Network installers need a horizontal finger duct cable manager for 19-inch racks. It sits in one rack unit next to a 48-port patch panel or switch, guides the patch cords to the sides or the rear, and hides them behind a cover. Technicians work on it from the front aisle while the rack is live. They must be able to lift out a single cord without unplugging it, and to open the cover by hand, upward or downward, depending on which neighbour they are working on.

We expect to sell 50,000 a year. We are a rack accessory maker with sheet-metal punching and bending, powder coating, plastics extrusion, injection moulding (moulds with straight slides, no lifters), plastics welding and an assembly line. Die castings, springs, turned parts, fasteners and labels come from outside suppliers.

| Subject | Target or limit |
|---|---|
| Rack fit | EIA-310, 1U: panel 482.6 x 43.65 mm; three holes a side at 15.875 mm pitch, 465.1 mm across, for M6, 10-32 or 12-24; 450 mm between posts |
| Cords | 48 of 6 mm diameter, half leaving at each end |
| Way to the rear | Passes a 15 x 15 mm plug, on the left and on the right |
| Load | 30 N of cords, for years, without yielding or sagging out of its 44.45 mm rack unit |
| Depth in front of posts, cover shut | 95 mm at most |
| Cover | Opens 100 degrees or more either way, stays where it is left, needs 50 N at most |
| Mass without screws | 350 g at most |
| Surroundings | Indoors, up to 50 °C; any plastic to UL 94 V-0 |
| Factory cost | 4 euros at most, without screws |

---

### What 48 cords ask for

Forty-eight cords of 6 mm have a section of 48 x 28.3 = 1,357 mm². Half leave at each end, so 24 cords, or 679 mm², pass the busiest point. Cords don't pack solid, so I want about twice that.

The height is fixed by the rack unit. Two finger rows with their inner faces 33 mm apart leave room for 3.5 mm blades and for the cover's edges. The back's front face is 8 mm ahead of the posts and the finger necks are at 60.5, which gives 52.5 x 33 = 1,730 mm². The tightest place is between the end guides, 24 mm apart and 60.5 mm long: 1,450 mm², which 24 cords fill to 47%. The shut cover's plate ends 82.2 mm in front of the posts and its finger grips 91.1, inside the 95 allowed.

### Steel back or plastic

A steel back 1.2 mm thick, with its rear openings cut out, weighs about 160 g, nearly half the mass limit. The finger rows and cover still have to be made and fastened to it, and it needs paint. Moulding the back and fingers in coloured ABS V0 saves the paint and the fastening of at least one row, so the cost aim decides for plastic.

### Eleven fingers and twelve slots a row

Eleven fingers at 34.2 mm pitch and two end guides make 12 slots a row, so four cords share a slot. The blades are 14.5 mm wide and leave 19.7 mm between them. The heads widen to 29.5 mm and leave mouths of 4.7 mm. A 6 mm cord has to be pressed through and then stays in while the cover is open. Tabs on the end guides narrow the outer mouths in the same way.

Spread over 12 slots, 30 N puts 2.5 N on a finger. With all of it at the neck, the narrow blade sees 2.5 x 42.5 / 29 mm³ = 3.7 MPa. ABS yields near 40 MPa, so stiffness matters more than strength.

### Keeping the back from twisting

The loaded fingers twist the back between the ears. A flat wall 2.3 mm thick has a torsion constant of 43.65 x 2.3³ / 3 = 177 mm⁴. A closed box with the same wall, 11 x 36.5 mm at mid-wall, reaches 4 x 401.5² x 2.3 / 95 = 15,600 mm⁴. I take the box: it stands 8 mm forward of the post face and 6 mm behind it, where it is 440 mm long and passes between the posts.

A solid back of that depth would add some 80 cm³, or about 85 g, and break the mass limit. It would also sink and cool slowly in the mould.

Two windows, 80 x 27 mm with rounded rims, lead to the rear and divide the box into three cells. The box is interrupted there, which costs stiffness.

### Two rows that lock the mould

One moulding with both rows would be the simplest product. But the channel is 33 mm high between the blades and only 24 mm between the largest fingertips. A straight core can't come out forward, and the end guides block it sideways. Our moulds have no lifters.

Two equal halves, split at mid-height, could share much of their tooling. That split would cut through both ears and leave each half on one screw a side.

So I split off only the upper row. The lower row, back and both ears stay one body. The seam lies 10 mm above the middle, under the upper row, and rises at 65 degrees beyond the end guides, so the ears stay whole. The upper row becomes the lid of the box. The seam also crosses the windows, so each piece has open notches that steel can leave.

### A cover that is its own hinge and latch

Pins and a separate latch would give a hinge on one side only, and more pieces to buy and fit. Instead, both long edges of the cover have the same groove, and both rows have the same two hinge fingers, at 171 mm either side of the middle. Whichever edge stays on is the hinge.

In each groove a 1.5 mm lip curls 37 degrees round a bar with a 1.5 mm rear radius, and catches it by 0.45 mm. A 0.8 mm rib presses on three knuckles of 6.6 mm radius, with 0.45 mm of grip when shut. The knuckles' centre is 0.4 mm ahead of the hinge line, so the grip grows to about 0.9 mm at a right angle. That friction has to hold a cover of about 64 g, a moment of only 0.64 N x 20 mm = 13 N·mm. At 115 degrees the lip meets three lugs on the finger.

The nine plain fingers of a row end in hooks that open outward and don't catch the cover.

The cover's plate overhangs the lips by only 0.3 mm, too little for fingers to pull the estimated 38 N. So a flange 1.5 mm thick stands forward near each edge as a finger grip. It leans 30 degrees toward the middle and leaves 7.7 mm behind its tip for fingertips. With the cover open, both grips stay at least 69 mm in front of the posts, while the cover's own edge comes to 66.9. The far grip hangs 26 mm past the rack unit, 5 more than the plate.

### Making them at 50,000 a year

**Body and upper row.** Both are injection moulded, in moulds that open square to the finger row. The hooks face the opening direction and need no slides. Draft is 0.6 degrees on the deep walls of the back and 1 degree on the guides, hooks and knuckles. The short flanks of the blades, bars and lugs have none. The ear holes run across the opening direction, so the body's mould has a slide on each face of each ear. The upper row's mould has none.

**Weld.** A tongue 1 mm wide surrounds each cell and enters a rebate 1.2 mm deep. Its crest is 0.4 mm higher and melts under an ultrasonic horn, one over each cell.

**Cover.** It has one section all along, so it is extruded and sawn to 432 mm. A mould would have to release six curled or leaning edges, and would cost more than a die.

**Bought parts.** Four M6 screws and four cage nuts, bagged.

### Order of assembly

1. Set the upper row on the body's tongues and weld it.
2. Slide one groove of the cover endwise onto the lower row and centre it.
3. Swing the cover up and snap the other groove home.
4. Pack it with the bag of screws.
5. On site, clip in the cage nuts, screw on the ears, open the cover and lay the cords.

### Check against the brief

- **Rack fit:** met. The panel is 482.6 x 43.65 mm, with slots of 11 x 7 mm at the standard places and 440 mm between the posts.
- **Cords:** met, 47% full at the guides. All 48 to one end would nearly fill that gap and is not practical.
- **Way to the rear:** met, 80 x 27 mm on each side for a plug of 15 x 15. The shorter windows must still pass it.
- **Yielding under 30 N:** to be tested. The estimated peak is 9 MPa.
- **Staying in the rack unit under 30 N:** missed. I estimate that the middle lower fingertips drop 2.5 mm, with 2.2 of room, and the shut cover 1.0 mm, with 0.4. Years of load may double this. Thicker blades would take height from the channel. Instead, before release, the body and upper row need a glass-filled V-0 ABS, about twice as stiff, and shorter windows, and the cover needs more room, at some cost in channel height. Sag after years and mass must then be worked out again.
- **Depth:** met, 91.1 mm at the finger grips.
- **Cover angle:** met, 115 degrees on either row, where 100 are asked.
- **Cover stays where it is left:** to be tested, also after the ribs have relaxed.
- **Cover force:** to be tested. The estimate is 38 N with both hinge fingers letting go together. Pulled at the tip of a grip, 31.6 mm from the far hinge line instead of 37, that becomes 38 x 37 / 31.6 = 44 N. This takes a pinch between thumb and fingers, because fingertips hooked behind the leaning flange alone would slide off it. The test must show that a smooth flange can be held so.
- **Mass:** missed once the changes against sag are in. As drawn it is 293 g, calculated with the density of plain ABS. V-0 grades are some 10 to 15% denser, which makes it about 337 g at most. A fifth of glass makes the body and upper row, about 260 g of that, some 12% heavier again: 31 g more, or 368 g, before the shorter windows add theirs. The back must be hollowed out further before release.
- **50 °C:** to be tested, for creep of the fingers and ribs.
- **V-0:** to be tested. The grade must hold its rating at the rib's 0.8 mm.
- **Lifting out one cord:** to be tested at the slots, where a 6 mm cord must force a 4.7 mm mouth; missed at the windows. Cords that pass to the rear must be unplugged. Open-sided windows wouldn't free them, because the posts and the neighbouring units close the way round, so I ask the buyer: may these cords be unplugged at one end?
- **Cost:** not costed. Moulded-in colour, the extruded cover and the lack of hinge hardware serve it. Before release it must be worked out against the 4 euros allowed, with the glass-filled material.

Other weak spots: cords thinner than 4.7 mm can slip out while the cover is open. The guides' 7 mm rounding protects the jacket but doesn't set a safe bend radius. It must be compared with the radius that the cords' makers ask for, and enlarged if it falls short. Only friction holds the cover lengthwise. What push along the rack it withstands is still to be worked out and tested, and if a hand can shift it by accident, the rows need end stops, which they don't have. None of the changes called for before release is in the model yet: it still has the 80 mm windows, the cover's present room and the back as hollowed so far, and it lacks the glass-filled material.

design.py (build123d, millimetres) builds the pieces and their assembly, and ends with product, the parts list, where each made piece names the folder of its shop programs. Its other words: bodies: what moves as one, the first standing still; joins: how the copies of a body hold; joints: a tree, each at 0 in the pose drawn; holds_by: the pair that keeps a setting, or hand, or load; flexible: thin and springy; stops: copies that meet at the end of a range; followers: pushed along until they touch; order: each copy with the way it comes from, and how far; show: about six seconds of the product at work; stands: false if it is held, hung or bolted down; mounted: what a wall, door or bench holds; comes_out: pulls right out; limbs: a latch, tab or flap that bends as part of its piece; carries: the load of its use; yearly: how many are made in a year; spec: the ratings, loads, sizes and flows of such a product; turn: leaves its place by turning; tools: tool points with their payload.

FILE: design.py
"""1U horizontal finger duct cable manager: a moulded body, and an extruded cover that hinges on either finger row."""
from math import atan, copysign, cos, radians, sin, tan

from build123d import *


# Panel and ears: EIA-310, rack 19 1U. Depths count from the face that bears on the posts, heights from the middle.
WIDTH, HEIGHT = 482.6, 43.65
HOLE_SPAN, HOLE_PITCH, HOLE_LENGTH, HOLE_WIDTH = 465.1, 15.875, 11, 7
BACK, EAR_RADIUS = 3, 3.5
TOP = HEIGHT / 2
PLAY = 0.1
DRAFT, TAPER, SHUT_OFF = 0.6, 1, 4  # degrees, on the back's deep walls, on the others, and where steel shuts on steel

# Ribbed band behind the ears; it passes between the posts, which are 450 apart
BAND_LENGTH, BAND_DEPTH, RIM, RIB = 440, 6, 2, 1.5
RIBS_AT = (0, 31, 62.5, 97, 122, 148, 192.5, 216.5)
POCKET_DEPTH = 2.5

# Between the rows the back stands forward of the ears, and runs out to them under the end guides
FACE, FACE_LENGTH, FACE_RADIUS = 8, 425, 4
WALL = 2.3  # the back is a closed box, which keeps the loaded row from twisting it

# Two windows to the rear
WINDOW_AT, WINDOW_LENGTH, WINDOW_RADIUS, WINDOW_RIM = 121, 80, 3, 1.5
WINDOW_HEIGHT = 27

# Two rows of hooks lock a core between them, and the moulds have no lifters: the upper row is welded on
SEAM = 10  # the seam lies under that row
LID_LENGTH, SCARF = 436, 65  # past the guides it rises at that angle, and leaves the ears whole
TONGUE, TONGUE_HEIGHT = 1, 1.2  # step joint round each cell of the box
MELT = 0.4  # the tongue's crest and the scarfs are drawn as moulded: so much of them melts into the weld
FALL = (TOP + SEAM) * tan(radians(DRAFT))

# Finger row
FINGERS, PITCH = 11, 34.2
ROW_OUT, BLADE = 20, 3.5
BLADE_WIDTH, HEAD_WIDTH, TIP_WIDTH = 14.5, 29.5, 23
SLOT_ROOT, NECK, HEAD = 14, 60.5, 65
SLOT_RADIUS, EDGE, ROOT_FILLET = 4, 0.8, 1
ROW_IN = ROW_OUT - BLADE
FINGERS_AT = [(i - (FINGERS - 1) / 2) * PITCH for i in range(FINGERS)]
HINGES_AT = (FINGERS_AT[0], FINGERS_AT[-1])

# End guides
GUIDE_AT, GUIDE_WIDTH, GUIDE_HEIGHT, GUIDE_FRONT, GUIDE_RADIUS, GUIDE_WALL = 205, 20, 8, 68.5, 7, 1.8
TAB_LENGTH, TAB = 4.5, 2.5

# Hinge line of a row. On its plane, X runs forward and Y away from the channel.
PIVOT_DEPTH, PIVOT_HEIGHT, OPENING = 73.5, 18.5, 115
HINGE = Plane((0, -PIVOT_DEPTH, PIVOT_HEIGHT), x_dir=(0, -1, 0), z_dir=(-1, 0, 0))
REAR, OUTER, INNER = HEAD - PIVOT_DEPTH, ROW_OUT - PIVOT_HEIGHT, ROW_IN - PIVOT_HEIGHT

# Hook of a plain finger
HOOK_FRONT, HOOK_DROP, HOOK_WALL, HOOK_RADIUS, SHOULDER, SLOPE = 4.3, 5.3, 1.7, 2.5, 1.5, 50
HOOK_CHAMFER = 0.8  # leads the cover's lip over the hooks

# Head of a hinge finger
KNUCKLE_RADIUS, KNUCKLE, KNUCKLE_PITCH = 6.6, 2.6, 13
THROW = 0.4  # the knuckles' centre lies ahead of the hinge line, which eases the shut cover's rib
ROD, BAR = 1.5, 2  # radius of the bar's rear edge, and its depth in front
NOSE, NOSE_RADIUS = 0.5, 0.4  # its nose lies so far inside the hinge line, for the cover's lip to ride up
SEAT_WIDTH, SEAT_FRONT = 4.4, 0.7  # room for the cover's curl in each knuckle
LUG, LUG_PITCH, LUG_LAND = 2, 6.5, 0.8

# Cover
COVER_LENGTH, PLATE, LIP, SPRING = 432, 1.5, 1.5, 0.8
PRELOAD, CURL = 0.45, 37  # the shut rib's grip on the knuckles and the angle that the lip wraps the bar
LEAN, REACH = 11, 4.1  # the rib leans in and reaches past the hinge line, taller than the lip, to grip right up to the stop
GRIP, GRIP_AT, GRIP_LEAN = 11, 19, 30  # a flange in front, near each edge, leans toward the middle for fingertips to pull on
PLATE_AT = THROW + KNUCKLE_RADIUS + 2 * PLAY
LIP_OUT = ROD + LIP
SEAT = LIP_OUT + 3 * PLAY
LIP_AT, SPRING_AT = ROD + LIP / 2, -KNUCKLE_RADIUS - SPRING / 2

HANGING = (Align.CENTER, Align.MAX)
STANDING = (Align.CENTER, Align.MIN)


def along(places, y=0):
    return Locations(*[(x, y) for x in places])


def both_sides(x, y=0):
    return along((-x, x), y)


def lowest(sketch):
    return sketch.vertices().group_by(Axis.Y)[0].sort_by(Axis.X)


def guide(wall=0):
    """An end guide, rounded toward the channel; with a wall, the trough in it."""
    rear, front = (BACK + wall / 3, GUIDE_FRONT - TAB) if wall else (BACK - GUIDE_WALL, GUIDE_FRONT)
    with BuildPart() as block:
        with BuildSketch(Plane.XY.offset(ROW_OUT)):
            with Locations((0, -rear)):
                Rectangle(GUIDE_WIDTH - 2 * wall, front - rear, align=HANGING)
        extrude(amount=wall - GUIDE_HEIGHT, taper=TAPER)
        fillet(block.faces().sort_by(Axis.Z)[0].edges().filter_by(Axis.Y), GUIDE_RADIUS - wall)
    return block.part


def hook_hollow(grow=0):
    """The open side of a plain finger's hook, in which the cover's lip turns; grown by a wall, the hook's outside."""
    floor, lip, shoulder = HOOK_WALL - HOOK_DROP - grow, HOOK_FRONT - HOOK_WALL + grow, REAR + SHOULDER - grow / sin(radians(SLOPE))
    with BuildSketch() as hollow:
        Polygon((shoulder, OUTER), (shoulder + (OUTER - floor) / tan(radians(SLOPE)), floor), (lip - PLAY, floor), (lip + PLAY, OUTER), align=None)
        fillet(lowest(hollow)[-1], HOOK_RADIUS - HOOK_WALL + grow)
        fillet(lowest(hollow)[0], HOOK_RADIUS + grow)
    return hollow.sketch


def hook():
    """The tip of a plain finger: it slopes into the channel, curls out again, and narrows to lead cords in."""
    front = -PIVOT_DEPTH - HOOK_FRONT - PLAY
    with BuildPart() as tip:
        with BuildSketch(Plane.XY.offset(ROW_IN)) as plan:
            Polygon((-HEAD_WIDTH / 2, -HEAD), (-TIP_WIDTH / 2, front), (TIP_WIDTH / 2, front), (HEAD_WIDTH / 2, -HEAD), align=None)
        extrude(plan.sketch, BLADE)
        extrude(plan.sketch, -HOOK_DROP, taper=TAPER)
        with BuildSketch(HINGE) as side:
            add(hook_hollow(HOOK_WALL))
            Polygon((REAR, OUTER), (REAR, INNER), (0, INNER), (0, OUTER), align=None)
            add(hook_hollow(), mode=Mode.SUBTRACT)
            Rectangle(2 * HOOK_FRONT, 2 * OUTER, align=Align.MIN, mode=Mode.SUBTRACT)
            chamfer(side.vertices().sort_by(Axis.X)[-1], HOOK_CHAMFER)
        extrude(side.sketch, HEAD_WIDTH, both=True, mode=Mode.INTERSECT)
    return tip.part


def seats():
    """A round-bottomed pocket in each knuckle, in which the cover's curl turns."""
    with BuildPart() as room:
        with BuildSketch(Plane.XY.offset(ROW_OUT)):
            with Locations((0, -PIVOT_DEPTH - SEAT_FRONT)), GridLocations(KNUCKLE_PITCH, 0, 3, 1):
                Rectangle(SEAT_WIDTH, 2 * SEAT, align=STANDING)
        extrude(amount=-2 * SEAT, taper=SHUT_OFF)
        with BuildSketch(HINGE):
            Circle(SEAT)
            Rectangle(2 * SEAT, SEAT, align=STANDING)
        extrude(amount=HEAD_WIDTH, both=True, mode=Mode.INTERSECT)
    return room.part


def hinge_head():
    """The tip of a hinge finger: a cross bar on three knuckles, and three lugs that stop the open cover."""
    lean, lug_top, nose, throat = radians(OPENING - 90), TOP - PIVOT_HEIGHT, THROW + KNUCKLE_RADIUS, (-SEAT, -NOSE)
    stop, ramp = -(LIP_OUT + PLAY / 5) / cos(lean) - lug_top * tan(lean), atan((ROD + NOSE) / nose)
    heel = KNUCKLE_RADIUS * cos(radians(45))
    with BuildSketch() as rim:
        with Locations((THROW, 0)):
            Circle(KNUCKLE_RADIUS)
    with BuildPart() as head:
        # Knuckles: the cover's spring rib rides on their rims, and on the bar's nose when it is right open
        with BuildSketch(HINGE):
            add(rim.sketch)
            Polygon((REAR, INNER), (REAR, -nose), (nose, -nose), (nose, -NOSE - BAR / 2), throat, align=None, mode=Mode.INTERSECT)
            Polygon((REAR, INNER), (THROW - heel, -heel), throat, align=None)
        extrude(amount=HEAD_WIDTH / 2, both=True)
        with BuildSketch(Plane.XZ):
            with Locations((0, PIVOT_HEIGHT)), GridLocations(KNUCKLE_PITCH, 0, 3, 1):
                Trapezoid(KNUCKLE, KNUCKLE_RADIUS + 1, 90 - TAPER, rotation=180, align=STANDING)
        extrude(amount=2 * PIVOT_DEPTH, mode=Mode.INTERSECT)
        # The bar, with a ramp from its nose up to its round rear edge, behind which the cover's lip snaps; and the neck
        with BuildSketch(HINGE) as bar:
            crest = (ROD * sin(ramp), ROD * cos(ramp))
            with BuildLine():
                ThreePointArc((0, -ROD), (-ROD, 0), crest)
                Polyline(crest, (nose, -NOSE), (nose, -NOSE - BAR), (ROD, -ROD), (0, -ROD))
            make_face()
            add(rim.sketch, mode=Mode.INTERSECT)
            fillet(bar.vertices().sort_by(Axis.X)[-1], NOSE_RADIUS)
            Polygon((REAR, OUTER), (REAR, INNER), (-SEAT, INNER), throat, align=None)
        extrude(amount=HEAD_WIDTH / 2, both=True)
        add(seats(), mode=Mode.SUBTRACT)
        for x in (-LUG_PITCH, 0, LUG_PITCH):
            with BuildSketch(HINGE.offset(x)):
                Polygon((REAR, OUTER), throat, (stop, lug_top), (stop - LUG_LAND, lug_top), align=None)
            extrude(amount=LUG / 2, both=True)
    return head.part


def row():
    """Eleven fingers between two end guides."""
    blade, head, flank = BLADE_WIDTH / 2, HEAD_WIDTH / 2, GUIDE_AT - GUIDE_WIDTH / 2
    with BuildPart() as comb:
        # Blades on a common root strip, their edges rounded for the cords
        with BuildSketch(Plane.XY.offset(ROW_IN)) as plan:
            with Locations((0, -WALL)):
                Rectangle(2 * GUIDE_AT, SLOT_ROOT - WALL, align=HANGING)
                with both_sides(GUIDE_AT):
                    Rectangle(GUIDE_WIDTH - GUIDE_WALL, 2 * SLOT_ROOT, align=HANGING)
            with along(FINGERS_AT):
                Polygon((-blade, -WALL), (-blade, -NECK), (-head, -HEAD), (head, -HEAD), (blade, -NECK), (blade, -WALL), align=None)
            fillet(plan.vertices().filter_by_position(Axis.Y, -SLOT_ROOT - 1, 1 - SLOT_ROOT), SLOT_RADIUS)
        extrude(amount=BLADE)
        rims = comb.edges().filter_by(Plane.XY).filter_by_position(Axis.Y, 1 - HEAD, 1 - SLOT_ROOT)
        fillet(rims.filter_by_position(Axis.X, -flank - GUIDE_WALL, flank + GUIDE_WALL), EDGE)
        with along(FINGERS_AT[1:-1]):
            add(hook())
        with along(HINGES_AT):
            add(hinge_head())
        # Each guide has a tab that narrows the mouth of the first slot
        with BuildSketch(Plane.XY.offset(ROW_OUT)):
            with both_sides(flank, TAB / 2 - GUIDE_FRONT):
                RectangleRounded(2 * TAB_LENGTH, TAB, EDGE)
        extrude(amount=-TAB, taper=TAPER)
        with both_sides(GUIDE_AT):
            add(guide())
    return comb.part


def back_plan():
    """The back, seen from above."""
    with BuildSketch() as plan:
        with Locations((0, -BACK)):
            Trapezoid(BAND_LENGTH, BACK + BAND_DEPTH, 90 - TAPER, align=STANDING)
            Trapezoid(FACE_LENGTH, FACE - BACK, 45, rotation=180, align=STANDING)
        fillet(plan.vertices().filter_by_position(Axis.X, -FACE_LENGTH / 2 - PLAY, FACE_LENGTH / 2 + PLAY), FACE_RADIUS)
    return plan.sketch


def cells(grow=0):
    """The three closed cells of the back, at the seam."""
    with BuildSketch() as plan:
        add(back_plan())
        offset(amount=grow - FALL - WALL, kind=Kind.INTERSECTION)
        with both_sides(WINDOW_AT):
            Rectangle(WINDOW_LENGTH + 2 * (WALL - grow), 4 * FACE, mode=Mode.SUBTRACT)
    return plan.sketch


def pockets():
    """The room between the band's ribs, open outward."""
    ribs = sorted({side * x for x in RIBS_AT for side in (-1, 1)})
    with BuildPart() as room:
        with BuildSketch(Plane.XY.offset(TOP)):
            for left, right in zip(ribs, ribs[1:]):
                with Locations(((left + right) / 2, 0)):
                    Rectangle(right - left - RIB, BAND_DEPTH - RIM, align=STANDING)
        extrude(amount=-POCKET_DEPTH, taper=TAPER)
    return room.part


def shell(seam, foot):
    """A finger row on the hollow back, down to the foot. Both pieces are drafted to the same sizes at their seam."""
    draft = tan(radians(DRAFT))
    grow = (seam - foot) * draft
    with BuildPart() as hollow:
        with BuildSketch(Plane.XY.offset(foot)):
            add(cells(grow))
            with both_sides(WINDOW_AT, (BAND_DEPTH - FACE) / 2):
                Rectangle(WINDOW_LENGTH - WALL, FACE + BAND_DEPTH - 2 * (FALL + WALL))
        extrude(amount=ROW_IN - foot, taper=DRAFT)
        with both_sides(GUIDE_AT):
            add(guide(), mode=Mode.SUBTRACT)
    with BuildPart() as piece:
        with BuildSketch(Plane.XY.offset(TOP)):
            add(back_plan())
            offset(amount=-(SEAM + seam) * draft, kind=Kind.INTERSECTION)
        extrude(amount=foot - TOP, taper=DRAFT)
        with Locations((0, -BACK, ROW_OUT)):
            Box(BAND_LENGTH, FACE, TOP, align=(Align.CENTER, Align.MAX, Align.MIN), mode=Mode.SUBTRACT)
        # Windows, with rounded rims
        with BuildSketch(Plane.XZ) as windows:
            with both_sides(WINDOW_AT, foot):
                Trapezoid(WINDOW_LENGTH + 2 * grow, WINDOW_HEIGHT / 2 - foot, 90 - DRAFT, align=STANDING)
            fillet(windows.vertices().group_by(Axis.Y)[-1], WINDOW_RADIUS)
        extrude(amount=2 * FACE, both=True, mode=Mode.SUBTRACT)
        fillet([e for e in piece.edges() if foot + PLAY < e.center().Z < ROW_IN and abs(e.center().X) < GUIDE_AT
                and e.bounding_box().size.Y < 1], WINDOW_RIM)
        add(row())
        fillet(piece.edges(Select.NEW).filter_by_position(Axis.Z, seam, ROW_OUT - 2 * PLAY), ROOT_FILLET)
        add([hollow.part, pockets()], mode=Mode.SUBTRACT)
        with both_sides(GUIDE_AT):
            add(guide(GUIDE_WALL), mode=Mode.SUBTRACT)
    return piece.part


def tongue():
    """The body's tongue round each cell. Its crest is the energy director of the weld."""
    with BuildPart() as ring:
        with BuildSketch(Plane.XY.offset(-SEAM)):
            add(cells(TONGUE))
            add(cells(), mode=Mode.SUBTRACT)
        extrude(amount=-TONGUE_HEIGHT - MELT)
        chamfer(ring.edges().group_by(Axis.Z)[0], MELT)
    return ring.part


def make_body():
    """The back with both ears and the lower row, which carries the cords. It is built upside down."""
    with BuildPart() as body:
        add(shell(-SEAM, -TOP))
        with BuildSketch(Plane.XZ):
            with Locations((0, -TOP)):
                Trapezoid(LID_LENGTH, TOP - SEAM, SCARF, align=STANDING)
        extrude(amount=2 * FACE, both=True, mode=Mode.SUBTRACT)
        add(tongue())
        # Ears: EIA-310, for M6, 10-32 or 12-24 screws
        with BuildSketch(Plane.XZ):
            RectangleRounded(WIDTH, HEIGHT, EAR_RADIUS)
            Rectangle(BAND_LENGTH - 2 * RIB, HEIGHT, mode=Mode.SUBTRACT)
            with GridLocations(HOLE_SPAN, HOLE_PITCH, 2, 3):
                SlotOverall(HOLE_LENGTH, HOLE_WIDTH, mode=Mode.SUBTRACT)
        extrude(amount=BACK)
    return body.part


def make_upper_row():
    """The upper row with the top of the back: the lid of the box, with a rebate for the body's tongue."""
    with BuildPart() as lid:
        add(shell(SEAM, SEAM))
        with BuildSketch(Plane.XZ):
            with Locations((0, TOP)):
                Trapezoid(LID_LENGTH + MELT, TOP - SEAM, SCARF, rotation=180, align=STANDING)
        extrude(amount=2 * PIVOT_DEPTH, both=True, mode=Mode.INTERSECT)
        with BuildSketch(Plane.XY.offset(SEAM)):
            add(cells(TONGUE + 2 * PLAY))
        extrude(amount=TONGUE_HEIGHT, mode=Mode.SUBTRACT)
    return lid.part


def cover_section():
    """Along each edge a curled lip and a spring rib form the groove that grips a row's bars and knuckles."""
    root, lean = PLATE_AT + PLATE / 2, radians(LEAN)
    knee = THROW + (PRELOAD + SPRING_AT * (1 - cos(lean))) / sin(lean)
    with BuildSketch() as section:
        with BuildLine(mode=Mode.PRIVATE) as lip:
            Line((root, LIP_AT), (0, LIP_AT))
            CenterArc((0, 0), LIP_AT, 90, CURL)
            offset(amount=LIP / 2)
        with BuildLine(mode=Mode.PRIVATE) as spring:
            FilletPolyline((root, SPRING_AT), (knee, SPRING_AT), (-REACH, SPRING_AT + (knee + REACH) * tan(lean)), radius=KNUCKLE_RADIUS)
            offset(amount=SPRING / 2)
        with Locations((0, PIVOT_HEIGHT)):
            add([Face(lip.wire()), Face(spring.wire())])
        with Locations((root, GRIP_AT)):
            SlotOverall(GRIP, PLATE, rotation=-GRIP_LEAN, align=(Align.MIN, Align.CENTER))
        mirror(about=Plane.XZ)
        with Locations((root, 0)):
            RectangleRounded(PLATE, HEIGHT, 2 * PLAY)
        roots = section.vertices().filter_by_position(Axis.X, PLATE_AT - PLAY, PLATE_AT + PLAY)
        fillet(roots.filter_by(lambda v: abs(v.Y) < PIVOT_HEIGHT + LIP_AT), SPRING / 2)
    return section.sketch


def make_cover():
    with BuildPart() as cover:
        with BuildSketch(HINGE.shift_origin((0, -PIVOT_DEPTH, 0))):
            add(cover_section())
        extrude(amount=COVER_LENGTH / 2, both=True)
    return cover.part


# The round tip of the far grip is the open cover's lowest point
TIP_FRONT = PLATE_AT + PLATE / 2 + (GRIP - PLATE / 2) * cos(radians(GRIP_LEAN))
TIP_HEIGHT = GRIP_AT - (GRIP - PLATE / 2) * sin(radians(GRIP_LEAN))
MIDDLE = PIVOT_HEIGHT - (TIP_HEIGHT + PIVOT_HEIGHT) * cos(radians(OPENING)) + TIP_FRONT * sin(radians(OPENING)) + PLATE / 2
AXIS = (0, -PIVOT_DEPTH, MIDDLE - PIVOT_HEIGHT)
OPEN = Location(AXIS, (OPENING, 0, 0)) * Location((0, PIVOT_DEPTH, PIVOT_HEIGHT))


def limb(name, edge, at, bend):
    """A lip or rib at the cover's upper (1) or lower (-1) edge, which bends so many degrees outward (+) or inward (-)."""
    y, z = SPRING / 2 - PIVOT_DEPTH - PLATE_AT, edge * (PIVOT_HEIGHT + at)
    return {"name": name, "of": "Cover-1", "box": [[-COVER_LENGTH, y, z - SEAT], [COVER_LENGTH, -HEAD, z + SEAT]],
            "at": tuple((OPEN * Pos(0, y, z)).position), "axis": [copysign(1, edge * bend), 0, 0], "range": [0, abs(bend)]}


if __name__ == "__main__":
    assembly = Compound(children=[
        Location((0, 0, MIDDLE), (0, 180, 0)) * make_body(),  # Body-1
        Location((0, 0, MIDDLE)) * make_upper_row(),  # Upper row-1
        OPEN * make_cover(),  # Cover-1
    ])

product = {
    "name": "1U horizontal finger duct cable manager",
    "yearly": 50000,
    "pieces": {
        "Body": {"folder": "body", "material": "ABS V0", "finish": "black plastic"},
        "Upper row": {"folder": "upper_row", "material": "ABS V0", "finish": "black plastic"},
        "Cover": {"folder": "cover", "material": "ABS V0", "finish": "black plastic", "flexible": True},  # a thin spring clip, drawn unbent
    },
    "bodies": {"frame": ["Body-1", "Upper row-1"], "cover": ["Cover-1"]},
    "joins": [["Upper row-1", "Body-1", "weld"]],  # ultrasonic, one horn over each of the three cells
    # The cover also swings up as far on the upper row, and pulls straight off both; only the lower hinge is listed
    # At every angle its rib presses the lip onto the bars, and their friction holds it, also lengthwise
    "joints": [{"name": "cover", "type": "turn-slide", "on": "frame", "moves": "cover", "at": AXIS, "axis": [1, 0, 0],
                "range": {"turn": [-OPENING, 0], "slide": [0, COVER_LENGTH]}, "comes_out": True, "holds_by": ["Cover-1", "Body-1"]}],
    "limbs": [limb("latch lip", 1, LIP_AT, 3), limb("latch rib", 1, SPRING_AT, -8), limb("hinge rib", -1, SPRING_AT, -7)],
    "followers": [{"joint": name, "between": [name, row], "toward": -1}
                  for name, row in (("latch lip", "Upper row-1"), ("latch rib", "Upper row-1"), ("hinge rib", "Body-1"))],
    "stops": [{"joint": "cover.turn", "at": 0, "between": ["Cover-1", "Body-1"]},
              {"joint": "cover.turn", "at": -OPENING, "between": ["Cover-1", "Upper row-1"]}],
    "order": [{"put": ["Body-1"]},
              {"put": ["Upper row-1"], "from": [0, 0, 1], "travel": HEIGHT},
              {"put": ["Cover-1"], "from": [1, 0, 0], "travel": COVER_LENGTH}],
    "show": [{"move": {"cover.turn": -OPENING}, "seconds": 2.5}, {"move": {"cover.turn": -OPENING}, "seconds": 1},
             {"move": {"cover.turn": 0}, "seconds": 2.5}],
    "carries": [{"on": ["Body-1"], "newtons": 30}],  # 48 Cat6 cords and their hanging ends, spread along the row
    "stands": False,
    "mounted": ["Body-1"],  # by the ears alone, with four M6 screws and cage nuts that are not drawn
    # A swap lifts the cords out, undoes those screws and grips the end guides
    "spec": {"size": [WIDTH, None, None], "mates": [["Body-1", "rack 19 1U"]],
             "swap": {"pull": [0, -1, 0], "grip": "Upper row-1", "tools": True}},
}
